**Product**
A folding wooden floor easel for painting and for showing pictures or signs.

**Who it is for**
Hobby painters, evening classes and small shops. They paint seated or standing, need the floor back afterwards, and buy on price. It must be cheap.

**Volume**
- 10,000 a year

**What it holds**
- Canvases and boards 200 to 1,000 mm high, up to 5 kg
- Stretcher bars 15 to 35 mm deep
- The upper edge is held, so that a canvas can't tip forward

**Adjustment, without tools**
- The canvas's lower edge can be set as low as 400 mm above the floor
- From there it goes up by at least 500 mm, stopping at any height
- Backward lean locks anywhere from 10 to 18 degrees

**Size and mass**
- On the floor: at most 650 mm wide and 900 mm deep
- Folded: at most 1,650 x 650 x 110 mm, to stand behind a door
- Mass: at most 2 kg, carried in one hand

**Strength**
- It doesn't collapse if the lean adjustment is left slack
- It survives a 40 N knock at floor level that tries to spread its feet apart, front to back, when fully open
- It survives a 40 N backward push on either side of the frame

**Delivery and assembly**
- Sold flat, in a carton no longer than 1,400 mm
- Put together at home with a screwdriver and one spanner

**Environment**
- Dry, heated rooms; no outdoor use

---

**Three feet, and a mast that fits the carton**

The easel has to hold a 1,000 mm canvas whose lower edge can sit 400 mm off the floor, so I need about 1,400 mm of frame plus something to hold the top edge. I choose 1,500 mm. That is longer than the carton, so a mast running to the floor in one piece is out, and a spliced one adds a joint where the sliders must pass. Instead I build a flat A: two front legs of 1,260 mm splayed by 8 degrees, two rails, and a mast that stands on the lower rail. With its tenon the mast is 1,196 mm long.

For the back I weigh one leg against two. Two would stand steadier sideways, but a second leg is 0.57 dm³ of pine, or 0.28 kg. That takes the easel from 1.8 to about 2.1 kg, over the limit, and four feet rock on an uneven floor. One leg it is.

Legs and mast are 30 x 18 mm, rails 27 x 18 mm. All front faces are flush, so a canvas lies on mast and legs together. The lower rail sits 305 mm up the frame, which puts the lowest canvas seat about 350 mm above the floor.

**Joints that can't rack**

A butt joint with one screw lets the leg turn about that screw. I use stub tenons 8.8 mm thick, 14 mm long and as wide as the rail, with slanted shoulders that set the splay. Each mortise leaves cheeks of 4.5 mm. A 4 x 60 mm screw runs through the leg and 30 mm into the rail; it only keeps the joint shut.

The mast crosses the upper rail in a half lap, 9 mm left in each. A 40 N push at the top of a front leg puts 40 x 943 / 780 = 48 N on the end of that rail. With the leg 118 mm from the middle, that is 5.7 N m. The lap's section, less its screw hole, has 333 mm³, so the stress is 17 MPa. Clear pine breaks at around 80 MPa; knots are why I want it tested.

**A ledge that stops anywhere**

Pegs in a row of holes are cheap but give steps. A long slot in the mast with one bolt gives any height, but lets the ledge turn and needs a deep cut over half a metre long. I choose a collar: a notched bracket in front of the mast, a plain block behind, and two M5 carriage bolts beside it. The notch is 30.8 mm wide for a 30 mm mast, and only 4 mm deep, so 14 mm stays open between bracket and block and the bolts always squeeze the mast. At an assumed 300 N a bolt and a friction of 0.3, two faces hold 2 x 300 x 0.3 x 2 = 360 N, against 50 N of canvas. The square bolt necks bite into the wood, so one hand works the wing nuts.

The ledge is 390 mm long, with a 36 mm seat behind a 3 mm lip. Below roughly 430 mm up the frame it is shorter than the gap between the legs; 8 mm chamfers on its rear corners lead it back onto them as it rises.

A second collar carries the top clamp. Its 36 mm groove hooks stretchers up to 35 mm deep. That takes a bar 44 mm deep, on 80 mm bolts: a 29 mm bar would hook only 20 mm, and on deeper stretchers its lip would only press. A 15 mm stretcher has 21 mm of play in the groove. On a 200 mm canvas that is 6 degrees, so even at 10 degrees of lean it still leans back.

**The back leg: free to fold, unable to run away**

A butt hinge would lay the leg against the rail, where it would strike the ledge's 12 mm block. So the pivot stands 21 mm behind the frame: 12 for the block and 9 for half the leg. The folded leg then lies flat on the block. This needs ears, and I make them in 2 mm steel as one U-shaped bracket, whose long plate also bridges the lap and is screwed to the mast on both sides of it.

A chain would limit the spread but lock nothing in between. I use two wooden links, 132 mm between bolts, from the mast to a slot in the leg. Tightening one wing nut clamps both links on the leg. The worst case at 18 degrees, with 5 kg clamped as high as it goes, puts about 35 N on the rear foot, 0.31 m behind the pivot: 10.9 N m. That is 73 N across the slot at 150 mm, and about 145 N along it, since link and leg meet at 26.5 degrees. The nut gives 300 x 0.3 x 2 = 180 N.

If the nut is slack, the bolt meets the slot's upper end at 40 degrees of spread. A 40 N knock at the foot then pulls the links with 40 x 1,068 / 67 = 640 N, 320 N each. Behind the upper hole the link shears over 2 x 6.25 x 9 mm: 2.8 MPa. The leg bends with 40 N x 925 mm = 37 N m at the slot, about 25 MPa on 1,500 mm³.

**Planed pine, and one pressed part**

Pine is cheap, light and easy to cut. At 10,000 a year I buy kiln-dried, planed strip, crosscut it, rout the ends, notches and tenons, and drill in jigs. Mortises are cut with a hollow chisel, so they are square and the tenons need no rounding. One front leg serves both sides. The wood stays unpainted so that the sliders don't stick. The steel bracket comes from a progressive die and is tumbled and zinc plated; that asks for one thickness, and holes kept away from the bends.

All fasteners are bought. Bolts are M5 throughout: carriage bolts with wing nuts where the user adjusts, pan-head screws with nylon lock nuts on the two pivots, which must stay free to turn. The clamp's bolts are 80 mm, because 75 mm would leave only 4 mm of thread in the nut. Wide washers spread the load on the softwood.

**Putting it together**

The ledge is glued and screwed to its bracket at the factory. The buyer then:
1. pushes the mast into the lower rail and screws it from below;
2. lays the upper rail in the mast's notch and screws the steel bracket over it;
3. fits both front legs, with four screws;
4. bolts in the back leg, then the links;
5. adds the ledge and the top clamp, with their blocks.

**Against the brief**

The model that follows still lacks the clamp's arm and the back leg's cross foot, which I call for below. Both hold up its release.

- Canvas height: missed in part. The clamp holds about 1,120 mm at most, with the ledge at the bottom, and about 150 mm at least, with it at the top and the frame at its most upright, 10 degrees. But it can't come down past the steel bracket, so a 200 mm canvas is held only near the top of the ledge's travel, and at the lowest seat only canvases over about 780 mm are held. The clamp needs a hook on a removable arm that lets down as far as 780 - 200 = 580 mm below the bar; how it locks has to be worked out.
- Stretchers: met, the ledge seats 35 mm and the clamp hooks 35 mm.
- 5 kg on the ledge: met by the friction sum; grip to be tested.
- Lowest edge and travel: met, about 350 mm and at least 610 mm.
- Lean: met, up to 20 degrees; the lock's grip is to be tested.
- Floor: met, 570 x 780 mm fully open.
- Folded: met, 1,500 x 570 x 95 mm, but only with the ledge lowered out of the top 110 mm of its travel, where the links come down. The clamp's bolt heads stand furthest forward; whether the cross foot keeps within the other 15 mm is to be checked.
- Mass: not shown yet. The model alone stays under 2 kg, but by as little as 0.17 kg and on an assumed density; it has to be weighed again with the arm and the cross foot. 3.24 dm³ of pine at 430 to 500 kg/m³ plus 0.21 kg of steel is 1.60 to 1.83 kg; the nominal 1.6 kg is the light end. The arm and the cross foot have the remaining 0.17 kg between them.
- Carton: met for length, 1,260 mm.
- Tools: met, a screwdriver and an 8 mm spanner.
- Slack adjustment: the slot's end stops the leg; the jolt as it runs out to there is to be tested.
- 40 N knock and push: to be tested. The same 5.7 N m pries on the pivot bracket; what its plate and screws hold has to be worked out before the test. The push is looked at for strength only, and tipping stays open: with the back leg at 26 degrees, 40 N at the top of a front leg tips the easel over backward, since 40 N x 1.2 m = 48 N m and even with 5 kg on it the weight holds less than 68 N x 0.5 m = 34 N m. A deeper base can't cure that, as an empty easel of 2 kg holds less than 20 N x 0.9 m = 18 N m. I have to ask the client whether the easel may go over under this push, or how high up it acts.
- Dry, heated rooms: met. At about 0.3% for each percent of moisture, 4% more swells the 30 mm mast by 0.4 mm, and the notches leave it 0.8 mm.
- Cost: not costed; material, fasteners and work at 10,000 a year have to be priced before release.

One weakness has no target: with 5 kg clamped as high as it goes and the back leg at 26 degrees, I estimate that it tips sideways at about 7 degrees. At 10 degrees of lean, where the base is shortest, it is only about 5: the weight then lies some 95 mm inside the line from a front foot to the back one, and 1,090 mm up. A wider spread steadies it. Someone could still be hit, so the back leg needs a cross foot, its ends just clear of the floor so that the easel still stands on three feet. Its length, and its twist on the pivot bracket, have to be worked out at that lean.

design.py (build123d, millimetres) builds the pieces and their assembly, and ends with product, the parts list, where each made piece names the folder of its shop programs. Its other words: bodies: what moves as one, the first standing still; joins: how the copies of a body hold; joints: a tree, each at 0 in the pose drawn; holds_by: the pair that keeps a setting, or hand, or load; lifted: off the floor for this move; stops: copies that meet at the end of a range; loops: pins that close a linkage; order: each copy with the way it comes from, and how far; show: about six seconds of the product at work; comes_out: pulls right out; along: threaded on before the wire is fixed; carries: the load of its use; yearly: how many are made in a year; spec: the ratings, loads, sizes and flows of such a product.

FILE: design.py
"""A-frame floor easel of pine, with sliding ledge, top clamp and folding rear leg."""
from math import asin, cos, degrees, radians, sin, sqrt, tan

from build123d import *


# Frame. Heights run up the frame from the feet; the grain of each wooden piece lies along its own x.
HEIGHT = 1500
LEAN = 14
SPLAY = 8
W, T = 30, 18  # section of legs and mast; the rails are as thick
RAIL_H = 27
EDGE_R = 3
FOOT_X = 270
LEG_L = 1260
TIP_R, FOOT_R = 10, 5
LOWER_AT, UPPER_AT = 305, 1085  # centre lines of the rails
MAST_AT = LOWER_AT + RAIL_H / 2
MAST_L = HEIGHT - MAST_AT
FIT = 0.2  # play of the tenons and of the lap
TENON_T, TENON_L = 8.8, 14  # tenons are as wide as their rail or mast
MORTISE_W, MORTISE_DEEP = TENON_T + FIT, TENON_L + 1  # square, cut by a hollow chisel
AUGER_POINT = 0.3 * MORTISE_W  # its marks in the mortise's floor
LAP = T / 2  # mast and upper rail are halved into each other

# Fasteners
BOLT_D, THREAD_PITCH, BOLT_HOLE = 5, 0.8, 5.5  # M5, with clearance to ISO 273
BOLT_L, CLAMP_BOLT_L, STAY_BOLT_L, PIVOT_BOLT_L = 60, 80, 60, 45
CUP_D, CUP_H, NECK_L, BOLT_THREAD_L = 13, 3, 3.5, 16  # DIN 603: the square neck bites into the wood and keeps the bolt from turning
PAN_D, PAN_H = 9.5, 3.7  # ISO 7045 and DIN 7985, on the two pivots
LOCK_NUT_AF, LOCK_NUT_HEX_H, LOCK_NUT_H = 8, 4.7, 6.2  # ISO 10511
WASHER_D, WASHER_BORE, WASHER_T = 15, 5.3, 1  # ISO 7093, wide for softwood
NUT_SPAN, NUT_H, NUT_WING_T, NUT_WING_R = 25, 13, 2, 4  # DIN 315
NUT_SEAT_D, NUT_NOSE_D, NUT_BOSS_H = 10, 8, 6.5
FRAME_SCREW_D, FRAME_SCREW_L, FRAME_SCREW_HEAD = 4, 60, 8
FRAME_HOLE, FRAME_PILOT, FRAME_PILOT_DEEP = 4.5, 2.8, 35  # the thread clears the tenon and bites behind the shoulder
PLATE_SCREW_D, PLATE_SCREW_L, PLATE_HEAD_D, PLATE_HEAD_H = 3.5, 16, 7, 2.7  # DIN 7996
PLATE_SCREW_PITCH, PLATE_HOLE, PLATE_PILOT, PLATE_PILOT_DEEP = 1.6, 4, 2.3, 14.5
LEDGE_SCREW_D, LEDGE_SCREW_L, LEDGE_SCREW_HEAD = 2.5, 25, 5
LEDGE_HOLE, LEDGE_PILOT, LEDGE_PILOT_DEEP = 2.8, 1.7, 17
LEDGE_SCREW_PITCH, LEDGE_SCREW_OUT = 84, 8  # apart, and in front of the mast

# Rear leg and stay
SPREAD = 26  # between frame and rear leg, as set
SPREAD_MAX = 40  # the frame then leans 20 degrees
PIVOT_BACK = 21  # pivot bolt behind the frame's back
REAR_HEAD = 16  # leg above its pivot
PIVOT_HIGH = EDGE_R + (UPPER_AT - EDGE_R) * cos(radians(LEAN)) - (PIVOT_BACK + EDGE_R) * sin(radians(LEAN))
REAR_L = PIVOT_HIGH / cos(radians(SPREAD - LEAN)) - T / 2 * tan(radians(SPREAD - LEAN))
STAY_DROP = 60  # the links' bolt in the mast, below the pivot
STAY_OFFSET = PIVOT_BACK + T / 2
LINK_PITCH, LINK_W, LINK_T = 132, 16, 9
LINK_HEAD = T / 2  # beyond the bolt in the mast, so that the link stays behind the canvas
LINK_TAIL = 3 * BOLT_D  # beyond the sliding bolt, whose square neck it takes
LINK_L = LINK_HEAD + LINK_PITCH + LINK_TAIL
SLOT_W, SLOT_SPARE = 6, 3
SHEET, BEND_R = 2, 2  # pivot bracket
PLATE_L, PLATE_W = 96, 22
PLATE_STAGGER, PLATE_NEAR, PLATE_FAR = 4.5, 25, 41  # two screws above the rail, two below and one through the lap
EAR_GAP, EAR_W, EAR_H = W + 0.8, 36, 30
EAR_R, PLATE_R, PLATE_ROOT_R = 14, 5, 1.5

# Sliders
LEDGE_AT, CLAMP_AT = 716, 1232  # undersides, as set
SMALL_R = 2
NOTCH_W, NOTCH_DEEP = W + 0.8, 4  # shallower than the mast, so that the bolts squeeze it
LEDGE_L, LEDGE_DEEP, LEDGE_H = 390, 40, 12  # deep enough to seat a 35 mm stretcher behind the lip
LEDGE_LEAD = 8  # chamfer of the rear corners, which leads them up onto the legs
LIP_W, LIP_H = 4, 3
BRACKET_L, BRACKET_H, BRACKET_T = 148, 27, 20
BRACKET_END_H, BRACKET_FLAT, BRACKET_COVE_R, BRACKET_BLEND_R = 12, 84, 150, 25
LEDGE_BOLT_PITCH, LEDGE_BOLT_Y = 56, -14
CLAMP_L, CLAMP_H, CLAMP_T, CLAMP_R = 132, 25, 44, 5
CLAMP_BOLT_PITCH, CLAMP_BOLT_Y = 45, 16
GROOVE_W = CLAMP_T - NOTCH_DEEP - LIP_W  # hooks stretchers of up to 35 mm
BLOCK_T = PIVOT_BACK - T / 2  # backing blocks; the folded rear leg lies flat on the ledge's
BLOCK_END, BLOCK_BOLT_Y = 13, 11  # from the bolts to their ends and lower edge
LEDGE_BLOCK_H, CLAMP_BLOCK_H = 35, 22  # the ledge's is tall, so that the slack ledge doesn't cock

ABOVE = (Align.CENTER, Align.CENTER, Align.MIN)
BELOW = (Align.CENTER, Align.CENTER, Align.MAX)

# Where the joints and holes lie in their pieces
SCREWS_AT = [(at + W / 2 * sin(radians(SPLAY))) / cos(radians(SPLAY)) for at in (LOWER_AT, UPPER_AT)]  # along a leg
MORTISES = [Plane((x, -W / 2, 0), x_dir=(1, 0, 0), z_dir=(0, -1, 0)).rotated((0, 0, SPLAY)) for x in SCREWS_AT]  # in line with the rails
LAP_X = UPPER_AT - MAST_AT
RAIL_TOP = Plane((0, RAIL_H / 2, 0), x_dir=(1, 0, 0), z_dir=(0, 1, 0))
MAST_FOOT = Plane((0, 0, 0), x_dir=(0, 0, 1), z_dir=(-1, 0, 0))
MAST_BACK = Plane((LAP_X, 0, -T / 2), x_dir=(0, 1, 0), z_dir=(0, 0, -1))  # where the pivot bracket lies
PLATE_SCREWS = [(0, 0)] + [(side * x, side * y) for side in (-1, 1) for x, y in ((PLATE_STAGGER, PLATE_NEAR), (-PLATE_STAGGER, PLATE_FAR))]
LINK_HOLES = [(LINK_HEAD - LINK_L / 2, 0), (LINK_L / 2 - LINK_TAIL, 0)]
LEDGE_MID, BRACKET_MID = LEDGE_DEEP / 2, BRACKET_T / 2 - NOTCH_DEEP  # in front of the mast


def shoulders(at):
    """The planes in which a rail at this height meets the legs, facing outward."""
    a = radians(SPLAY)
    half = FOOT_X - at * tan(a) - W / 2 / cos(a)
    return [Plane((side * half, 0, 0), x_dir=(0, 0, 1), z_dir=(side * cos(a), sin(a), 0)) for side in (-1, 1)]


def stay_reach(spread):
    """From the pivot down the rear leg to the sliding bolt."""
    a = radians(spread)
    across = STAY_DROP * sin(a) + STAY_OFFSET * cos(a)
    return STAY_DROP * cos(a) - STAY_OFFSET * sin(a) + sqrt(LINK_PITCH**2 - across**2)


def link_angle(spread):
    """Between the links and the mast."""
    return degrees(asin((STAY_OFFSET + stay_reach(spread) * sin(radians(spread))) / LINK_PITCH))


# The slot's upper end stops the leg fully open; its lower end stays clear of the bolt
SLOT_X = (stay_reach(0) + SLOT_SPARE + stay_reach(SPREAD_MAX)) / 2
SLOT_L = stay_reach(0) + SLOT_SPARE - stay_reach(SPREAD_MAX) + BOLT_D


def batten(start, end, width=W, thick=T, radius=EDGE_R):
    """Planed stock with eased edges, along x."""
    with BuildPart() as stock:
        with BuildSketch(Plane.YZ.offset(start)):
            RectangleRounded(width, thick, radius)
        extrude(amount=end - start)
    return stock.part


def plunges(tenon_w):
    """Where the hollow chisel goes down, along a mortise."""
    return [(k * (tenon_w + FIT - MORTISE_W) / 2, 0) for k in (-1, 0, 1)]


def mortise(tenon_w):
    """The room for a tenon, along x and sunk from z = 0."""
    with BuildPart() as room:
        Box(tenon_w + FIT, MORTISE_W, 2 * MORTISE_DEEP)
        with Locations((0, 0, -MORTISE_DEEP)), Locations(plunges(tenon_w)):
            Cone(0, TENON_T / 2, AUGER_POINT, align=BELOW)
    return room.part


def screw_room():
    """For a frame screw: a clearance hole through the tenon, and a pilot hole behind its shoulder at z = 0."""
    with BuildPart() as room:
        Cylinder(FRAME_HOLE / 2, MORTISE_DEEP, align=ABOVE)
        Cone(FRAME_PILOT / 2, FRAME_HOLE / 2, 0.3 * (FRAME_HOLE - FRAME_PILOT), align=BELOW)
        Cylinder(FRAME_PILOT / 2, FRAME_PILOT_DEEP, align=BELOW)
    return room.part


def leg_outline():
    mitre = W / 2 * tan(radians(SPLAY))
    with BuildSketch() as outline:
        Polygon((mitre, -W / 2), (LEG_L, -W / 2), (LEG_L, W / 2), (-mitre, W / 2), align=None)
        fillet(outline.vertices().sort_by(Axis.X)[-2:], TIP_R)
        fillet(outline.vertices().sort_by(Axis.X)[:2], FOOT_R)
    return outline.sketch


def make_front_leg():
    with BuildPart() as leg:
        extrude(leg_outline(), amount=T / 2, both=True)
        fillet(leg.edges().group_by(Axis.Z)[0] + leg.edges().group_by(Axis.Z)[-1], EDGE_R)
        with Locations(MORTISES):
            add(mortise(RAIL_H), mode=Mode.SUBTRACT)
        with Locations([Location((x, W / 2, 0), (-90, 0, 0)) for x in SCREWS_AT]):
            CounterSinkHole(FRAME_HOLE / 2, FRAME_SCREW_HEAD / 2, counter_sink_angle=90)
    return leg.part


def tenoned_rail(at):
    ends = shoulders(at)
    with BuildPart() as rail:
        add(batten(-FOOT_X, FOOT_X, RAIL_H))
        for shoulder in ends:
            split(bisect_by=shoulder, keep=Keep.BOTTOM)
        Box(2 * (ends[1].origin.X + TENON_L), RAIL_H, TENON_T)
        with Locations(ends):
            add(screw_room(), mode=Mode.SUBTRACT)
    return rail.part


def make_lower_rail():
    with BuildPart() as rail:
        add(tenoned_rail(LOWER_AT))
        with Locations(RAIL_TOP):
            add(mortise(W), mode=Mode.SUBTRACT)
        with Locations(Plane.XZ.offset(RAIL_H / 2)):  # for the screw in the mast's foot
            CounterSinkHole(FRAME_HOLE / 2, FRAME_SCREW_HEAD / 2, counter_sink_angle=90)
    return rail.part


def make_upper_rail():
    with BuildPart() as rail:
        add(tenoned_rail(UPPER_AT))
        with Locations((0, 0, LAP - T / 2)):
            Box(W + FIT, RAIL_H, T, align=ABOVE, mode=Mode.SUBTRACT)
        Hole(PLATE_PILOT / 2)  # the bracket's middle screw goes through the lap
    return rail.part


def mast_outline():
    with BuildSketch() as outline:
        Rectangle(MAST_L, W, align=(Align.MIN, Align.CENTER))
        fillet(outline.vertices().sort_by(Axis.X)[-2:], TIP_R)
    return outline.sketch


def make_mast():
    with BuildPart() as mast:
        extrude(mast_outline(), amount=T / 2, both=True)
        rims = mast.edges().group_by(Axis.Z)[0] + mast.edges().group_by(Axis.Z)[-1]
        fillet(rims.filter_by(lambda edge: edge.center().X > 1), EDGE_R)
        Box(TENON_L, W, TENON_T, align=(Align.MAX, Align.CENTER, Align.CENTER))
        with Locations(MAST_FOOT):
            add(screw_room(), mode=Mode.SUBTRACT)
        with Locations(MAST_BACK):
            Box(W, RAIL_H + FIT, LAP, align=BELOW, mode=Mode.SUBTRACT)
            with Locations(PLATE_SCREWS):
                Hole(PLATE_PILOT / 2, PLATE_PILOT_DEEP)
        with Locations(Location((LAP_X - STAY_DROP, 0, 0), (90, 0, 0))):
            Hole(BOLT_HOLE / 2)
    return mast.part


def make_rear_leg():
    with BuildPart() as leg:
        add(batten(-REAR_HEAD, REAR_L))
        with BuildSketch(Plane.XZ):
            Circle(BOLT_HOLE / 2)
            with Locations((SLOT_X, 0)):
                SlotOverall(SLOT_L, SLOT_W)
        extrude(amount=W, both=True, mode=Mode.SUBTRACT)
    return leg.part


def make_stay_link():
    with BuildPart() as link:
        with BuildSketch():
            SlotOverall(LINK_L, LINK_W)
        extrude(amount=LINK_T / 2, both=True)
        with Locations(LINK_HOLES):
            Hole(BOLT_HOLE / 2)
    return link.part


def make_ledge():
    with BuildPart() as ledge:
        add(batten(-LEDGE_L / 2, LEDGE_L / 2, LEDGE_H, LEDGE_DEEP, SMALL_R))
        with Locations((0, LEDGE_H - LIP_H, -LIP_W)):  # rebate for the canvas behind the lip
            Box(LEDGE_L, LEDGE_H, LEDGE_DEEP, mode=Mode.SUBTRACT)
        with BuildSketch(Plane.XZ), Locations((0, -LEDGE_DEEP / 2)), GridLocations(LEDGE_L, 0, 2, 1):
            RegularPolygon(LEDGE_LEAD, 4)
        extrude(amount=LEDGE_H, both=True, mode=Mode.SUBTRACT)
        with Locations(Location((0, LEDGE_H / 2 - LIP_H, LEDGE_SCREW_OUT - LEDGE_MID), (-90, 0, 0))):
            with GridLocations(LEDGE_SCREW_PITCH, 0, 2, 1):
                CounterSinkHole(LEDGE_HOLE / 2, LEDGE_SCREW_HEAD / 2, counter_sink_angle=90)
    return ledge.part


def bracket_outline():
    with BuildSketch() as outline:
        with BuildLine():
            Polyline((0, 0), (BRACKET_L / 2, 0), (BRACKET_L / 2, -BRACKET_END_H))
            RadiusArc((BRACKET_FLAT / 2, -BRACKET_H), (BRACKET_L / 2, -BRACKET_END_H), BRACKET_COVE_R)
            Line((BRACKET_FLAT / 2, -BRACKET_H), (0, -BRACKET_H))
            mirror(about=Plane.YZ)
        make_face()
        fillet([v for v in outline.vertices().group_by(Axis.Y)[0] if abs(v.X) > 1], BRACKET_BLEND_R)
    return outline.sketch


def make_ledge_bracket():
    with BuildPart() as bracket:
        extrude(bracket_outline(), amount=BRACKET_T / 2, both=True)
        fillet(bracket.edges().group_by(Axis.Z)[-1].filter_by_position(Axis.Y, -BRACKET_H - 1, -1), SMALL_R)
        with Locations((0, -BRACKET_H / 2, -BRACKET_T / 2)):
            Box(NOTCH_W, BRACKET_H, NOTCH_DEEP, align=ABOVE, mode=Mode.SUBTRACT)
        with Locations((0, LEDGE_BOLT_Y)), GridLocations(LEDGE_BOLT_PITCH, 0, 2, 1):
            Hole(BOLT_HOLE / 2)
        with Locations(Location((0, 0, LEDGE_SCREW_OUT - BRACKET_MID), (-90, 0, 0))):
            with GridLocations(LEDGE_SCREW_PITCH, 0, 2, 1):
                Hole(LEDGE_PILOT / 2, LEDGE_PILOT_DEEP)
    return bracket.part


def make_top_clamp():
    with BuildPart() as clamp:
        add(batten(-CLAMP_L / 2, CLAMP_L / 2, CLAMP_H, CLAMP_T, SMALL_R))
        with BuildSketch() as outline:
            Rectangle(CLAMP_L, CLAMP_H)
            fillet(outline.vertices().group_by(Axis.Y)[-1], CLAMP_R)
        extrude(amount=CLAMP_T, both=True, mode=Mode.INTERSECT)
        with Locations((0, 0, NOTCH_DEEP - CLAMP_T / 2)):
            Box(NOTCH_W, CLAMP_H, NOTCH_DEEP, align=BELOW, mode=Mode.SUBTRACT)
            with Locations((0, (LIP_H - CLAMP_H) / 2)):  # groove for the canvas's upper edge
                Box(CLAMP_L, LIP_H, GROOVE_W, align=ABOVE, mode=Mode.SUBTRACT)
        with Locations((0, CLAMP_BOLT_Y - CLAMP_H / 2)), GridLocations(CLAMP_BOLT_PITCH, 0, 2, 1):
            Hole(BOLT_HOLE / 2)
    return clamp.part


def backing_block(pitch, high):
    with BuildPart() as block:
        with Locations((0, high / 2 - BLOCK_BOLT_Y)):
            add(batten(-pitch / 2 - BLOCK_END, pitch / 2 + BLOCK_END, high, BLOCK_T, SMALL_R))
        with GridLocations(pitch, 0, 2, 1):
            Hole(BOLT_HOLE / 2)
    return block.part


def make_ledge_block():
    return backing_block(LEDGE_BOLT_PITCH, LEDGE_BLOCK_H)


def make_clamp_block():
    return backing_block(CLAMP_BOLT_PITCH, CLAMP_BLOCK_H)


def make_pivot_bracket():
    with BuildPart() as bracket:
        with BuildSketch(Plane.XZ) as channel:
            Rectangle(EAR_GAP + 2 * SHEET, EAR_H, align=(Align.CENTER, Align.MIN))
            with Locations((0, SHEET)):
                Rectangle(EAR_GAP, EAR_H, align=(Align.CENTER, Align.MIN), mode=Mode.SUBTRACT)
            fillet(channel.vertices().group_by(Axis.Y)[1], BEND_R)
            fillet(channel.vertices().group_by(Axis.Y)[0], BEND_R + SHEET)
        extrude(amount=EAR_W / 2, both=True)
        fillet(bracket.edges().filter_by(Axis.X).group_by(Axis.Z)[-1], EAR_R)
        with BuildSketch():
            RectangleRounded(PLATE_W, PLATE_L, PLATE_R)
        extrude(amount=SHEET)
        fillet(bracket.edges().filter_by(Axis.Z).sort_by_distance((0, 0, 0))[:4], PLATE_ROOT_R)
        with Locations(PLATE_SCREWS):
            Hole(PLATE_HOLE / 2)
        with Locations(Location((0, 0, PIVOT_BACK), (0, 90, 0))):
            Hole(BOLT_HOLE / 2)
    return bracket.part


def cross_recess(d):
    with BuildPart() as recess:
        with BuildSketch(Plane.XZ, Plane.YZ):
            Polygon((-d / 2, 0), (-d / 8, -d / 2), (d / 8, -d / 2), (d / 2, 0), align=None)
        extrude(amount=d / 10, both=True)
    return recess.part


def pan_screw(d, length, head_d, head_h, point_l, point_d):
    with BuildPart() as screw:
        with BuildSketch(Plane.XZ) as half:
            Polygon((0, -length), (point_d / 2, -length), (d / 2, point_l - length), (d / 2, 0),
                    (head_d / 2, 0), (head_d / 2, head_h), (0, head_h), align=None)
            fillet(half.vertices().group_by(Axis.Y)[-1].sort_by(Axis.X)[-1], head_h / 2)
        revolve(axis=Axis.Z)
        with Locations((0, 0, head_h)):
            add(cross_recess(d), mode=Mode.SUBTRACT)
    return screw.part


def make_bolt(length=BOLT_L):
    dome = (CUP_D**2 / 4 + CUP_H**2) / (2 * CUP_H)
    with BuildPart() as bolt:
        with Locations((0, 0, CUP_H - dome)):
            Sphere(dome)
        split(bisect_by=Plane.XY, keep=Keep.TOP)
        Box(BOLT_D, BOLT_D, NECK_L, align=BELOW)
        Cylinder(BOLT_D / 2, length, align=BELOW)
        chamfer(bolt.edges().sort_by(Axis.Z)[0], 0.6 * THREAD_PITCH)
    return bolt.part


def make_pivot_bolt(length=PIVOT_BOLT_L):
    return pan_screw(BOLT_D, length, PAN_D, PAN_H, point_l=0.6, point_d=3.8)


def make_bracket_screw():
    return pan_screw(PLATE_SCREW_D, PLATE_SCREW_L, PLATE_HEAD_D, PLATE_HEAD_H, point_l=2.8, point_d=0.7)


def wood_screw(d, length, head_d):
    with BuildPart() as screw:
        with BuildSketch(Plane.XZ):
            Polygon((0, -length), (d / 2, 1.2 * d - length), (d / 2, (d - head_d) / 2), (head_d / 2, 0), (0, 0), align=None)
        revolve(axis=Axis.Z)
        add(cross_recess(d), mode=Mode.SUBTRACT)
    return screw.part


def make_frame_screw():
    return wood_screw(FRAME_SCREW_D, FRAME_SCREW_L, FRAME_SCREW_HEAD)


def make_ledge_screw():
    return wood_screw(LEDGE_SCREW_D, LEDGE_SCREW_L, LEDGE_SCREW_HEAD)


def make_wing_nut():
    ear_x, ear_z = NUT_SPAN / 2 - NUT_WING_R, NUT_H - NUT_WING_R
    with BuildPart() as nut:
        with BuildSketch(Plane.XZ):
            with BuildLine():
                tip = CenterArc((ear_x, ear_z), NUT_WING_R, -50, 200)
                Polyline(tip @ 1, (BOLT_D / 2 + 0.5, NUT_BOSS_H), (BOLT_D / 2 + 0.5, 1), tip @ 0)
            make_face()
            mirror(about=Plane.YZ)
        extrude(amount=NUT_WING_T / 2, both=True)
        Cone(NUT_SEAT_D / 2, NUT_NOSE_D / 2, NUT_BOSS_H, align=ABOVE)
        Hole(BOLT_D / 2)
    return nut.part


def make_lock_nut():
    with BuildPart() as nut:
        with BuildSketch():
            RegularPolygon(LOCK_NUT_AF / 2, 6, major_radius=False)
        extrude(amount=LOCK_NUT_HEX_H)
        Cylinder(LOCK_NUT_AF / 2 - 0.25, LOCK_NUT_H, align=ABOVE)
        fillet(nut.edges().sort_by(Axis.Z)[-1], 0.6)
        Hole(BOLT_D / 2)
    return nut.part


def make_washer():
    with BuildPart() as washer:
        Cylinder(WASHER_D / 2, WASHER_T, align=ABOVE)
        fillet(washer.edges().filter_by(GeomType.CIRCLE).sort_by(Axis.Z)[-1], 0.2 * WASHER_T)
        Hole(WASHER_BORE / 2)
    return washer.part


# Places. FRAME lies in the frame's middle plane: x across, y up the mast, z toward the painter.
FRAME = Pos(0, 0, EDGE_R) * Rot(90 - LEAN, 0, 0) * Pos(0, -EDGE_R, T / 2 - EDGE_R)
LEGS = [FRAME * Rot(0, turn, 0) * Pos(-FOOT_X, 0, 0) * Rot(0, 0, 90 - SPLAY) for turn in (0, 180)]
PLATE = FRAME * Pos(0, UPPER_AT, -T / 2) * Rot(0, 180, 0)
PIVOT = FRAME * Pos(0, UPPER_AT, -STAY_OFFSET)
REAR = PIVOT * Rot(SPREAD, 0, 0) * Rot(0, 0, -90)
STAY_TOP = FRAME * Pos(0, UPPER_AT - STAY_DROP, 0)
STAY = STAY_TOP * Rot(link_angle(SPREAD), 0, 0)
STAY_END = STAY * Pos(0, -LINK_PITCH, 0) * Rot(90, 0, 0)
LEDGE = FRAME * Pos(0, LEDGE_AT, T / 2)
CLAMP = FRAME * Pos(0, CLAMP_AT, T / 2)
FROM_LEFT = Rot(0, -90, 0)
FRAME_SCREWS = [place * Pos(x, W / 2, 0) * Rot(-90, 0, 0) for place in LEGS for x in SCREWS_AT]
FRAME_SCREWS += [FRAME * Pos(0, LOWER_AT - RAIL_H / 2, 0) * Rot(90, 0, 0)]

# Each bolt's seat, and the thickness that it passes: ledge, stay lock, top clamp, links' pivot, rear leg's pivot
LEDGE_FRONT, CLAMP_FRONT, STAY_WIDE = BRACKET_T - NOTCH_DEEP, CLAMP_T - NOTCH_DEEP, W + 2 * LINK_T
BOLTS = [(LEDGE * Pos(side * LEDGE_BOLT_PITCH / 2, LEDGE_BOLT_Y, LEDGE_FRONT), LEDGE_FRONT + T + BLOCK_T) for side in (-1, 1)]
BOLTS += [(STAY_END * Pos(-STAY_WIDE / 2, 0, 0) * FROM_LEFT, STAY_WIDE)]
CLAMP_BOLTS = [(CLAMP * Pos(side * CLAMP_BOLT_PITCH / 2, CLAMP_BOLT_Y, CLAMP_FRONT), CLAMP_FRONT + T + BLOCK_T) for side in (-1, 1)]

HEAD_WASHER = STAY_TOP * Pos(-STAY_WIDE / 2, 0, 0) * FROM_LEFT
STAY_BOLT = HEAD_WASHER * Pos(0, 0, WASHER_T)
PIVOT_BOLT = PIVOT * Pos(-EAR_GAP / 2 - SHEET, 0, 0) * FROM_LEFT
PIVOTS = [(HEAD_WASHER, STAY_WIDE), (PIVOT_BOLT, EAR_GAP + 2 * SHEET)]
WASHERS = [seat * Pos(0, 0, -grip) * Rot(180, 0, 0) for seat, grip in BOLTS + CLAMP_BOLTS + PIVOTS]
NUTS = [place * Pos(0, 0, WASHER_T) for place in WASHERS]

if __name__ == "__main__":
    front_leg, stay_link = make_front_leg(), make_stay_link()
    bolt, clamp_bolt = make_bolt(), make_bolt(CLAMP_BOLT_L)
    washer, wing_nut, lock_nut = make_washer(), make_wing_nut(), make_lock_nut()
    frame_screw, ledge_screw, bracket_screw = make_frame_screw(), make_ledge_screw(), make_bracket_screw()
    assembly = Compound(children=[
        *[place * front_leg for place in LEGS],  # Front leg
        FRAME * Pos(0, LOWER_AT, 0) * make_lower_rail(),  # Lower rail-1
        FRAME * Pos(0, UPPER_AT, 0) * make_upper_rail(),  # Upper rail-1
        FRAME * Pos(0, MAST_AT, 0) * Rot(0, 0, 90) * make_mast(),  # Mast-1
        PLATE * make_pivot_bracket(),  # Pivot bracket-1
        REAR * make_rear_leg(),  # Rear leg-1
        *[STAY * Pos(side * (W + LINK_T) / 2, LINK_HEAD - LINK_L / 2, 0) * Rot(0, 90, -90) * stay_link for side in (-1, 1)],  # Stay link
        LEDGE * Pos(0, LEDGE_H / 2, LEDGE_MID) * make_ledge(),  # Ledge-1
        LEDGE * Pos(0, 0, BRACKET_MID) * make_ledge_bracket(),  # Ledge bracket-1
        LEDGE * Pos(0, LEDGE_BOLT_Y, -T - BLOCK_T / 2) * make_ledge_block(),  # Ledge block-1
        *[LEDGE * Pos(side * LEDGE_SCREW_PITCH / 2, LEDGE_H - LIP_H, LEDGE_SCREW_OUT) * Rot(-90, 0, 0) * ledge_screw
          for side in (-1, 1)],  # Ledge screw
        CLAMP * Pos(0, CLAMP_H / 2, CLAMP_T / 2 - NOTCH_DEEP) * make_top_clamp(),  # Top clamp-1
        CLAMP * Pos(0, CLAMP_BOLT_Y, -T - BLOCK_T / 2) * make_clamp_block(),  # Clamp block-1
        *[place * frame_screw for place in FRAME_SCREWS],  # Frame screw
        *[PLATE * Pos(x, y, SHEET) * bracket_screw for x, y in PLATE_SCREWS],  # Bracket screw
        *[seat * bolt for seat, grip in BOLTS],  # Bolt
        *[seat * clamp_bolt for seat, grip in CLAMP_BOLTS],  # Clamp bolt
        STAY_BOLT * make_pivot_bolt(STAY_BOLT_L),  # Stay bolt-1
        PIVOT_BOLT * make_pivot_bolt(),  # Pivot bolt-1
        *[place * washer for place in WASHERS + [HEAD_WASHER]],  # Washer
        *[place * wing_nut for place in NUTS[:-len(PIVOTS)]],  # Wing nut
        *[place * lock_nut for place in NUTS[-len(PIVOTS):]],  # Lock nut
    ])

RIGHT, UP, FRONT = Plane(FRAME).x_dir, Plane(FRAME).y_dir, Plane(FRAME).z_dir

# The ledge runs from the lower rail up to the links; the top clamp from the pivot bracket off the mast's tip.
# The links fold down over the top 110 mm of the ledge's way: the ledge is lowered before the leg is folded.
SLANT = radians(link_angle(SPREAD))
LINK_SHADOW = (T / 2 + BLOCK_T - SMALL_R) / tan(SLANT) + (LINK_W / 2 + SMALL_R) / sin(SLANT) - SMALL_R
LEDGE_RANGE = [MAST_AT + BRACKET_H - LEDGE_AT, UPPER_AT - STAY_DROP - LINK_SHADOW - LEDGE_AT - LEDGE_BOLT_Y - LEDGE_BLOCK_H + BLOCK_BOLT_Y]
CLAMP_RANGE = [UPPER_AT + PLATE_L / 2 - CLAMP_AT - CLAMP_BOLT_Y + BLOCK_BOLT_Y, HEIGHT - CLAMP_AT]


def copies(name, *numbers):
    return [f"{name}-{n}" for n in numbers]


def wing_nuts(*numbers):
    return copies("Washer", *numbers) + copies("Wing nut", *numbers)


def threaded(name, grams, d, pitch, length, thread_l):
    return {"bought": name, "material": "zinc steel", "finish": "zinc steel", "grams": grams,
            "threads": [{"male": True, "d": d, "pitch": pitch, "from": [0, 0, -length], "to": [0, 0, thread_l - length]}]}


def carriage_bolt(length, grams):
    return threaded(f"carriage bolt M{BOLT_D} x {length}, DIN 603, class 4.6, zinc plated", grams, BOLT_D, THREAD_PITCH, length, BOLT_THREAD_L)


def put(names, way, travel):
    return {"put": names, "from": way, "travel": travel}


product = {
    "name": "A-frame easel",
    "yearly": 10000,
    "pieces": {
        **{name: {"folder": name.lower().replace(" ", "_"), "material": "pine", "finish": "pine"}
           for name in ("Front leg", "Lower rail", "Upper rail", "Mast", "Rear leg", "Stay link",
                        "Ledge", "Ledge bracket", "Ledge block", "Top clamp", "Clamp block")},
        "Pivot bracket": {"folder": "pivot_bracket", "material": "mild steel S235", "finish": "zinc steel"},
        "Frame screw": {"bought": f"WOOD {FRAME_SCREW_D}x{FRAME_SCREW_L}"},
        "Bracket screw": threaded(f"round-head wood screw {PLATE_SCREW_D} x {PLATE_SCREW_L}, DIN 7996, zinc plated", 1.3,
                                  PLATE_SCREW_D, -PLATE_SCREW_PITCH, PLATE_SCREW_L, PLATE_SCREW_L),
        "Bolt": carriage_bolt(BOLT_L, 10),
        "Clamp bolt": carriage_bolt(CLAMP_BOLT_L, 13),
        "Stay bolt": threaded(f"pan-head screw M{BOLT_D} x {STAY_BOLT_L}, DIN 7985, zinc plated", 9, BOLT_D, THREAD_PITCH, STAY_BOLT_L, STAY_BOLT_L),
        "Pivot bolt": {"bought": f"ISO7045 M{BOLT_D}x{PIVOT_BOLT_L}"},
        "Washer": {"bought": f"large or penny washer ISO7093 M{BOLT_D}, {WASHER_D} x {WASHER_T}, zinc steel",
                   "material": "mild steel", "finish": "zinc steel", "grams": 1.21},
        "Wing nut": {"bought": f"DIN315 M{BOLT_D}"},
        "Lock nut": {"bought": f"ISO10511 M{BOLT_D}"},  # nylon insert: the two pivots are left free to turn
        "Ledge screw": {"bought": f"WOOD {LEDGE_SCREW_D}x{LEDGE_SCREW_L}"},
    },
    # Wing nuts and backing blocks ride with their bolts; in use they are slackened before a move and tightened after
    "bodies": {
        "frame": ["Mast-1"],
        "rear leg": ["Rear leg-1"],
        "stay": ["Stay link-1", "Stay link-2", "Bolt-3", *wing_nuts(3), "Stay bolt-1", *copies("Washer", 6, 8), "Lock nut-1"],
        "ledge": ["Ledge-1", "Ledge bracket-1", "Ledge block-1", *copies("Ledge screw", 1, 2), *copies("Bolt", 1, 2), *wing_nuts(1, 2)],
        "top clamp": ["Top clamp-1", "Clamp block-1", *copies("Clamp bolt", 1, 2), *wing_nuts(4, 5)],
    },
    "joins": [["Ledge-1", "Ledge bracket-1", "glue"]],
    # Each setting is pinched from both sides: the leg between both links, the mast between block and bar
    "joints": [
        {"name": "spread", "type": "hinge", "on": "frame", "moves": "rear leg", "at": PIVOT.position, "axis": RIGHT,
         "range": [-SPREAD, SPREAD_MAX - SPREAD], "holds_by": ["Stay link-2", "Rear leg-1"], "lifted": True},
        {"name": "stay", "type": "hinge", "on": "frame", "moves": "stay", "at": STAY_TOP.position, "axis": RIGHT,
         "range": [link_angle(spread) - link_angle(SPREAD) for spread in (0, SPREAD_MAX)]},
        {"name": "ledge", "type": "slide", "on": "frame", "moves": "ledge", "at": LEDGE.position, "axis": UP,
         "range": LEDGE_RANGE, "holds_by": ["Ledge block-1", "Mast-1"]},
        {"name": "top clamp", "type": "slide", "on": "frame", "moves": "top clamp", "at": CLAMP.position, "axis": UP,
         "range": CLAMP_RANGE, "holds_by": ["Clamp block-1", "Mast-1"], "comes_out": True},
    ],
    "loops": [{"type": "slot", "between": ["rear leg", "stay"], "at": STAY_END.position, "axis": RIGHT, "along": Plane(REAR).x_dir}],
    "stops": [
        {"joint": "spread", "at": -SPREAD, "between": ["Ledge block-1", "Rear leg-1"]},
        {"joint": "spread", "at": SPREAD_MAX - SPREAD, "between": ["Bolt-3", "Rear leg-1"]},
        {"joint": "ledge", "at": LEDGE_RANGE[0], "between": ["Ledge bracket-1", "Lower rail-1"]},
        {"joint": "ledge", "at": LEDGE_RANGE[1], "between": ["Ledge block-1", "Stay link-1"]},  # it meets both links
        {"joint": "top clamp", "at": CLAMP_RANGE[0], "between": ["Clamp block-1", "Pivot bracket-1"]},
    ],
    "order": [
        {"put": ["Lower rail-1"]},
        put(["Mast-1"], UP, 30),
        put(["Frame screw-5"], -UP, 70),
        put(["Upper rail-1"], -FRONT, 30),
        put(["Pivot bracket-1"], -FRONT, 30),
        put(copies("Bracket screw", 1, 2, 3, 4, 5), -FRONT, 40),
        put(["Front leg-1"], -RIGHT, 30),
        put(copies("Frame screw", 1, 2), Plane(LEGS[0]).y_dir, 70),
        put(["Front leg-2"], RIGHT, 30),
        put(copies("Frame screw", 3, 4), Plane(LEGS[1]).y_dir, 70),
        put(["Rear leg-1"], -FRONT, 50),
        put(["Pivot bolt-1"], -RIGHT, 55),
        put(["Stay link-1"], -RIGHT, 20),
        put(["Stay link-2"], RIGHT, 20),
        put(["Washer-8"], -RIGHT, 25),  # it comes on its bolt
        put(["Stay bolt-1", "Bolt-3"], -RIGHT, 65),
        put(copies("Washer", 3, 6, 7), RIGHT, 25),
        put(["Wing nut-3", *copies("Lock nut", 1, 2)], RIGHT, 25),
        {"group": "shelf", "steps": [{"put": ["Ledge bracket-1"]}, put(["Ledge-1"], UP, 30), put(copies("Ledge screw", 1, 2), UP, 35)]},
        put(["@shelf"], FRONT, 30),
        put(["Top clamp-1"], FRONT, 30),
        put(copies("Bolt", 1, 2) + copies("Clamp bolt", 1, 2), FRONT, 85),
        put(["Ledge block-1", "Clamp block-1"], -FRONT, 40),
        put(copies("Washer", 1, 2, 4, 5), -FRONT, 25),
        put(copies("Wing nut", 1, 2, 4, 5), -FRONT, 25),
    ],
    "show": [
        {"move": {"ledge": -330, "top clamp": 220}, "seconds": 1.4},
        {"move": {"ledge": 120, "top clamp": -80}, "seconds": 1.4},
        {"move": {"ledge": 0, "top clamp": 0}, "seconds": 0.8},
        {"move": {"spread": -SPREAD}, "seconds": 1.3},
        {"move": {"spread": 0}, "seconds": 1.3},
    ],
    "carries": [{"on": ["Ledge-1"], "newtons": 50}],  # a canvas or board of 5 kg
    "spec": {"size": [570, None, HEIGHT * cos(radians(LEAN))], "grams": 1600},  # nominal mass
}
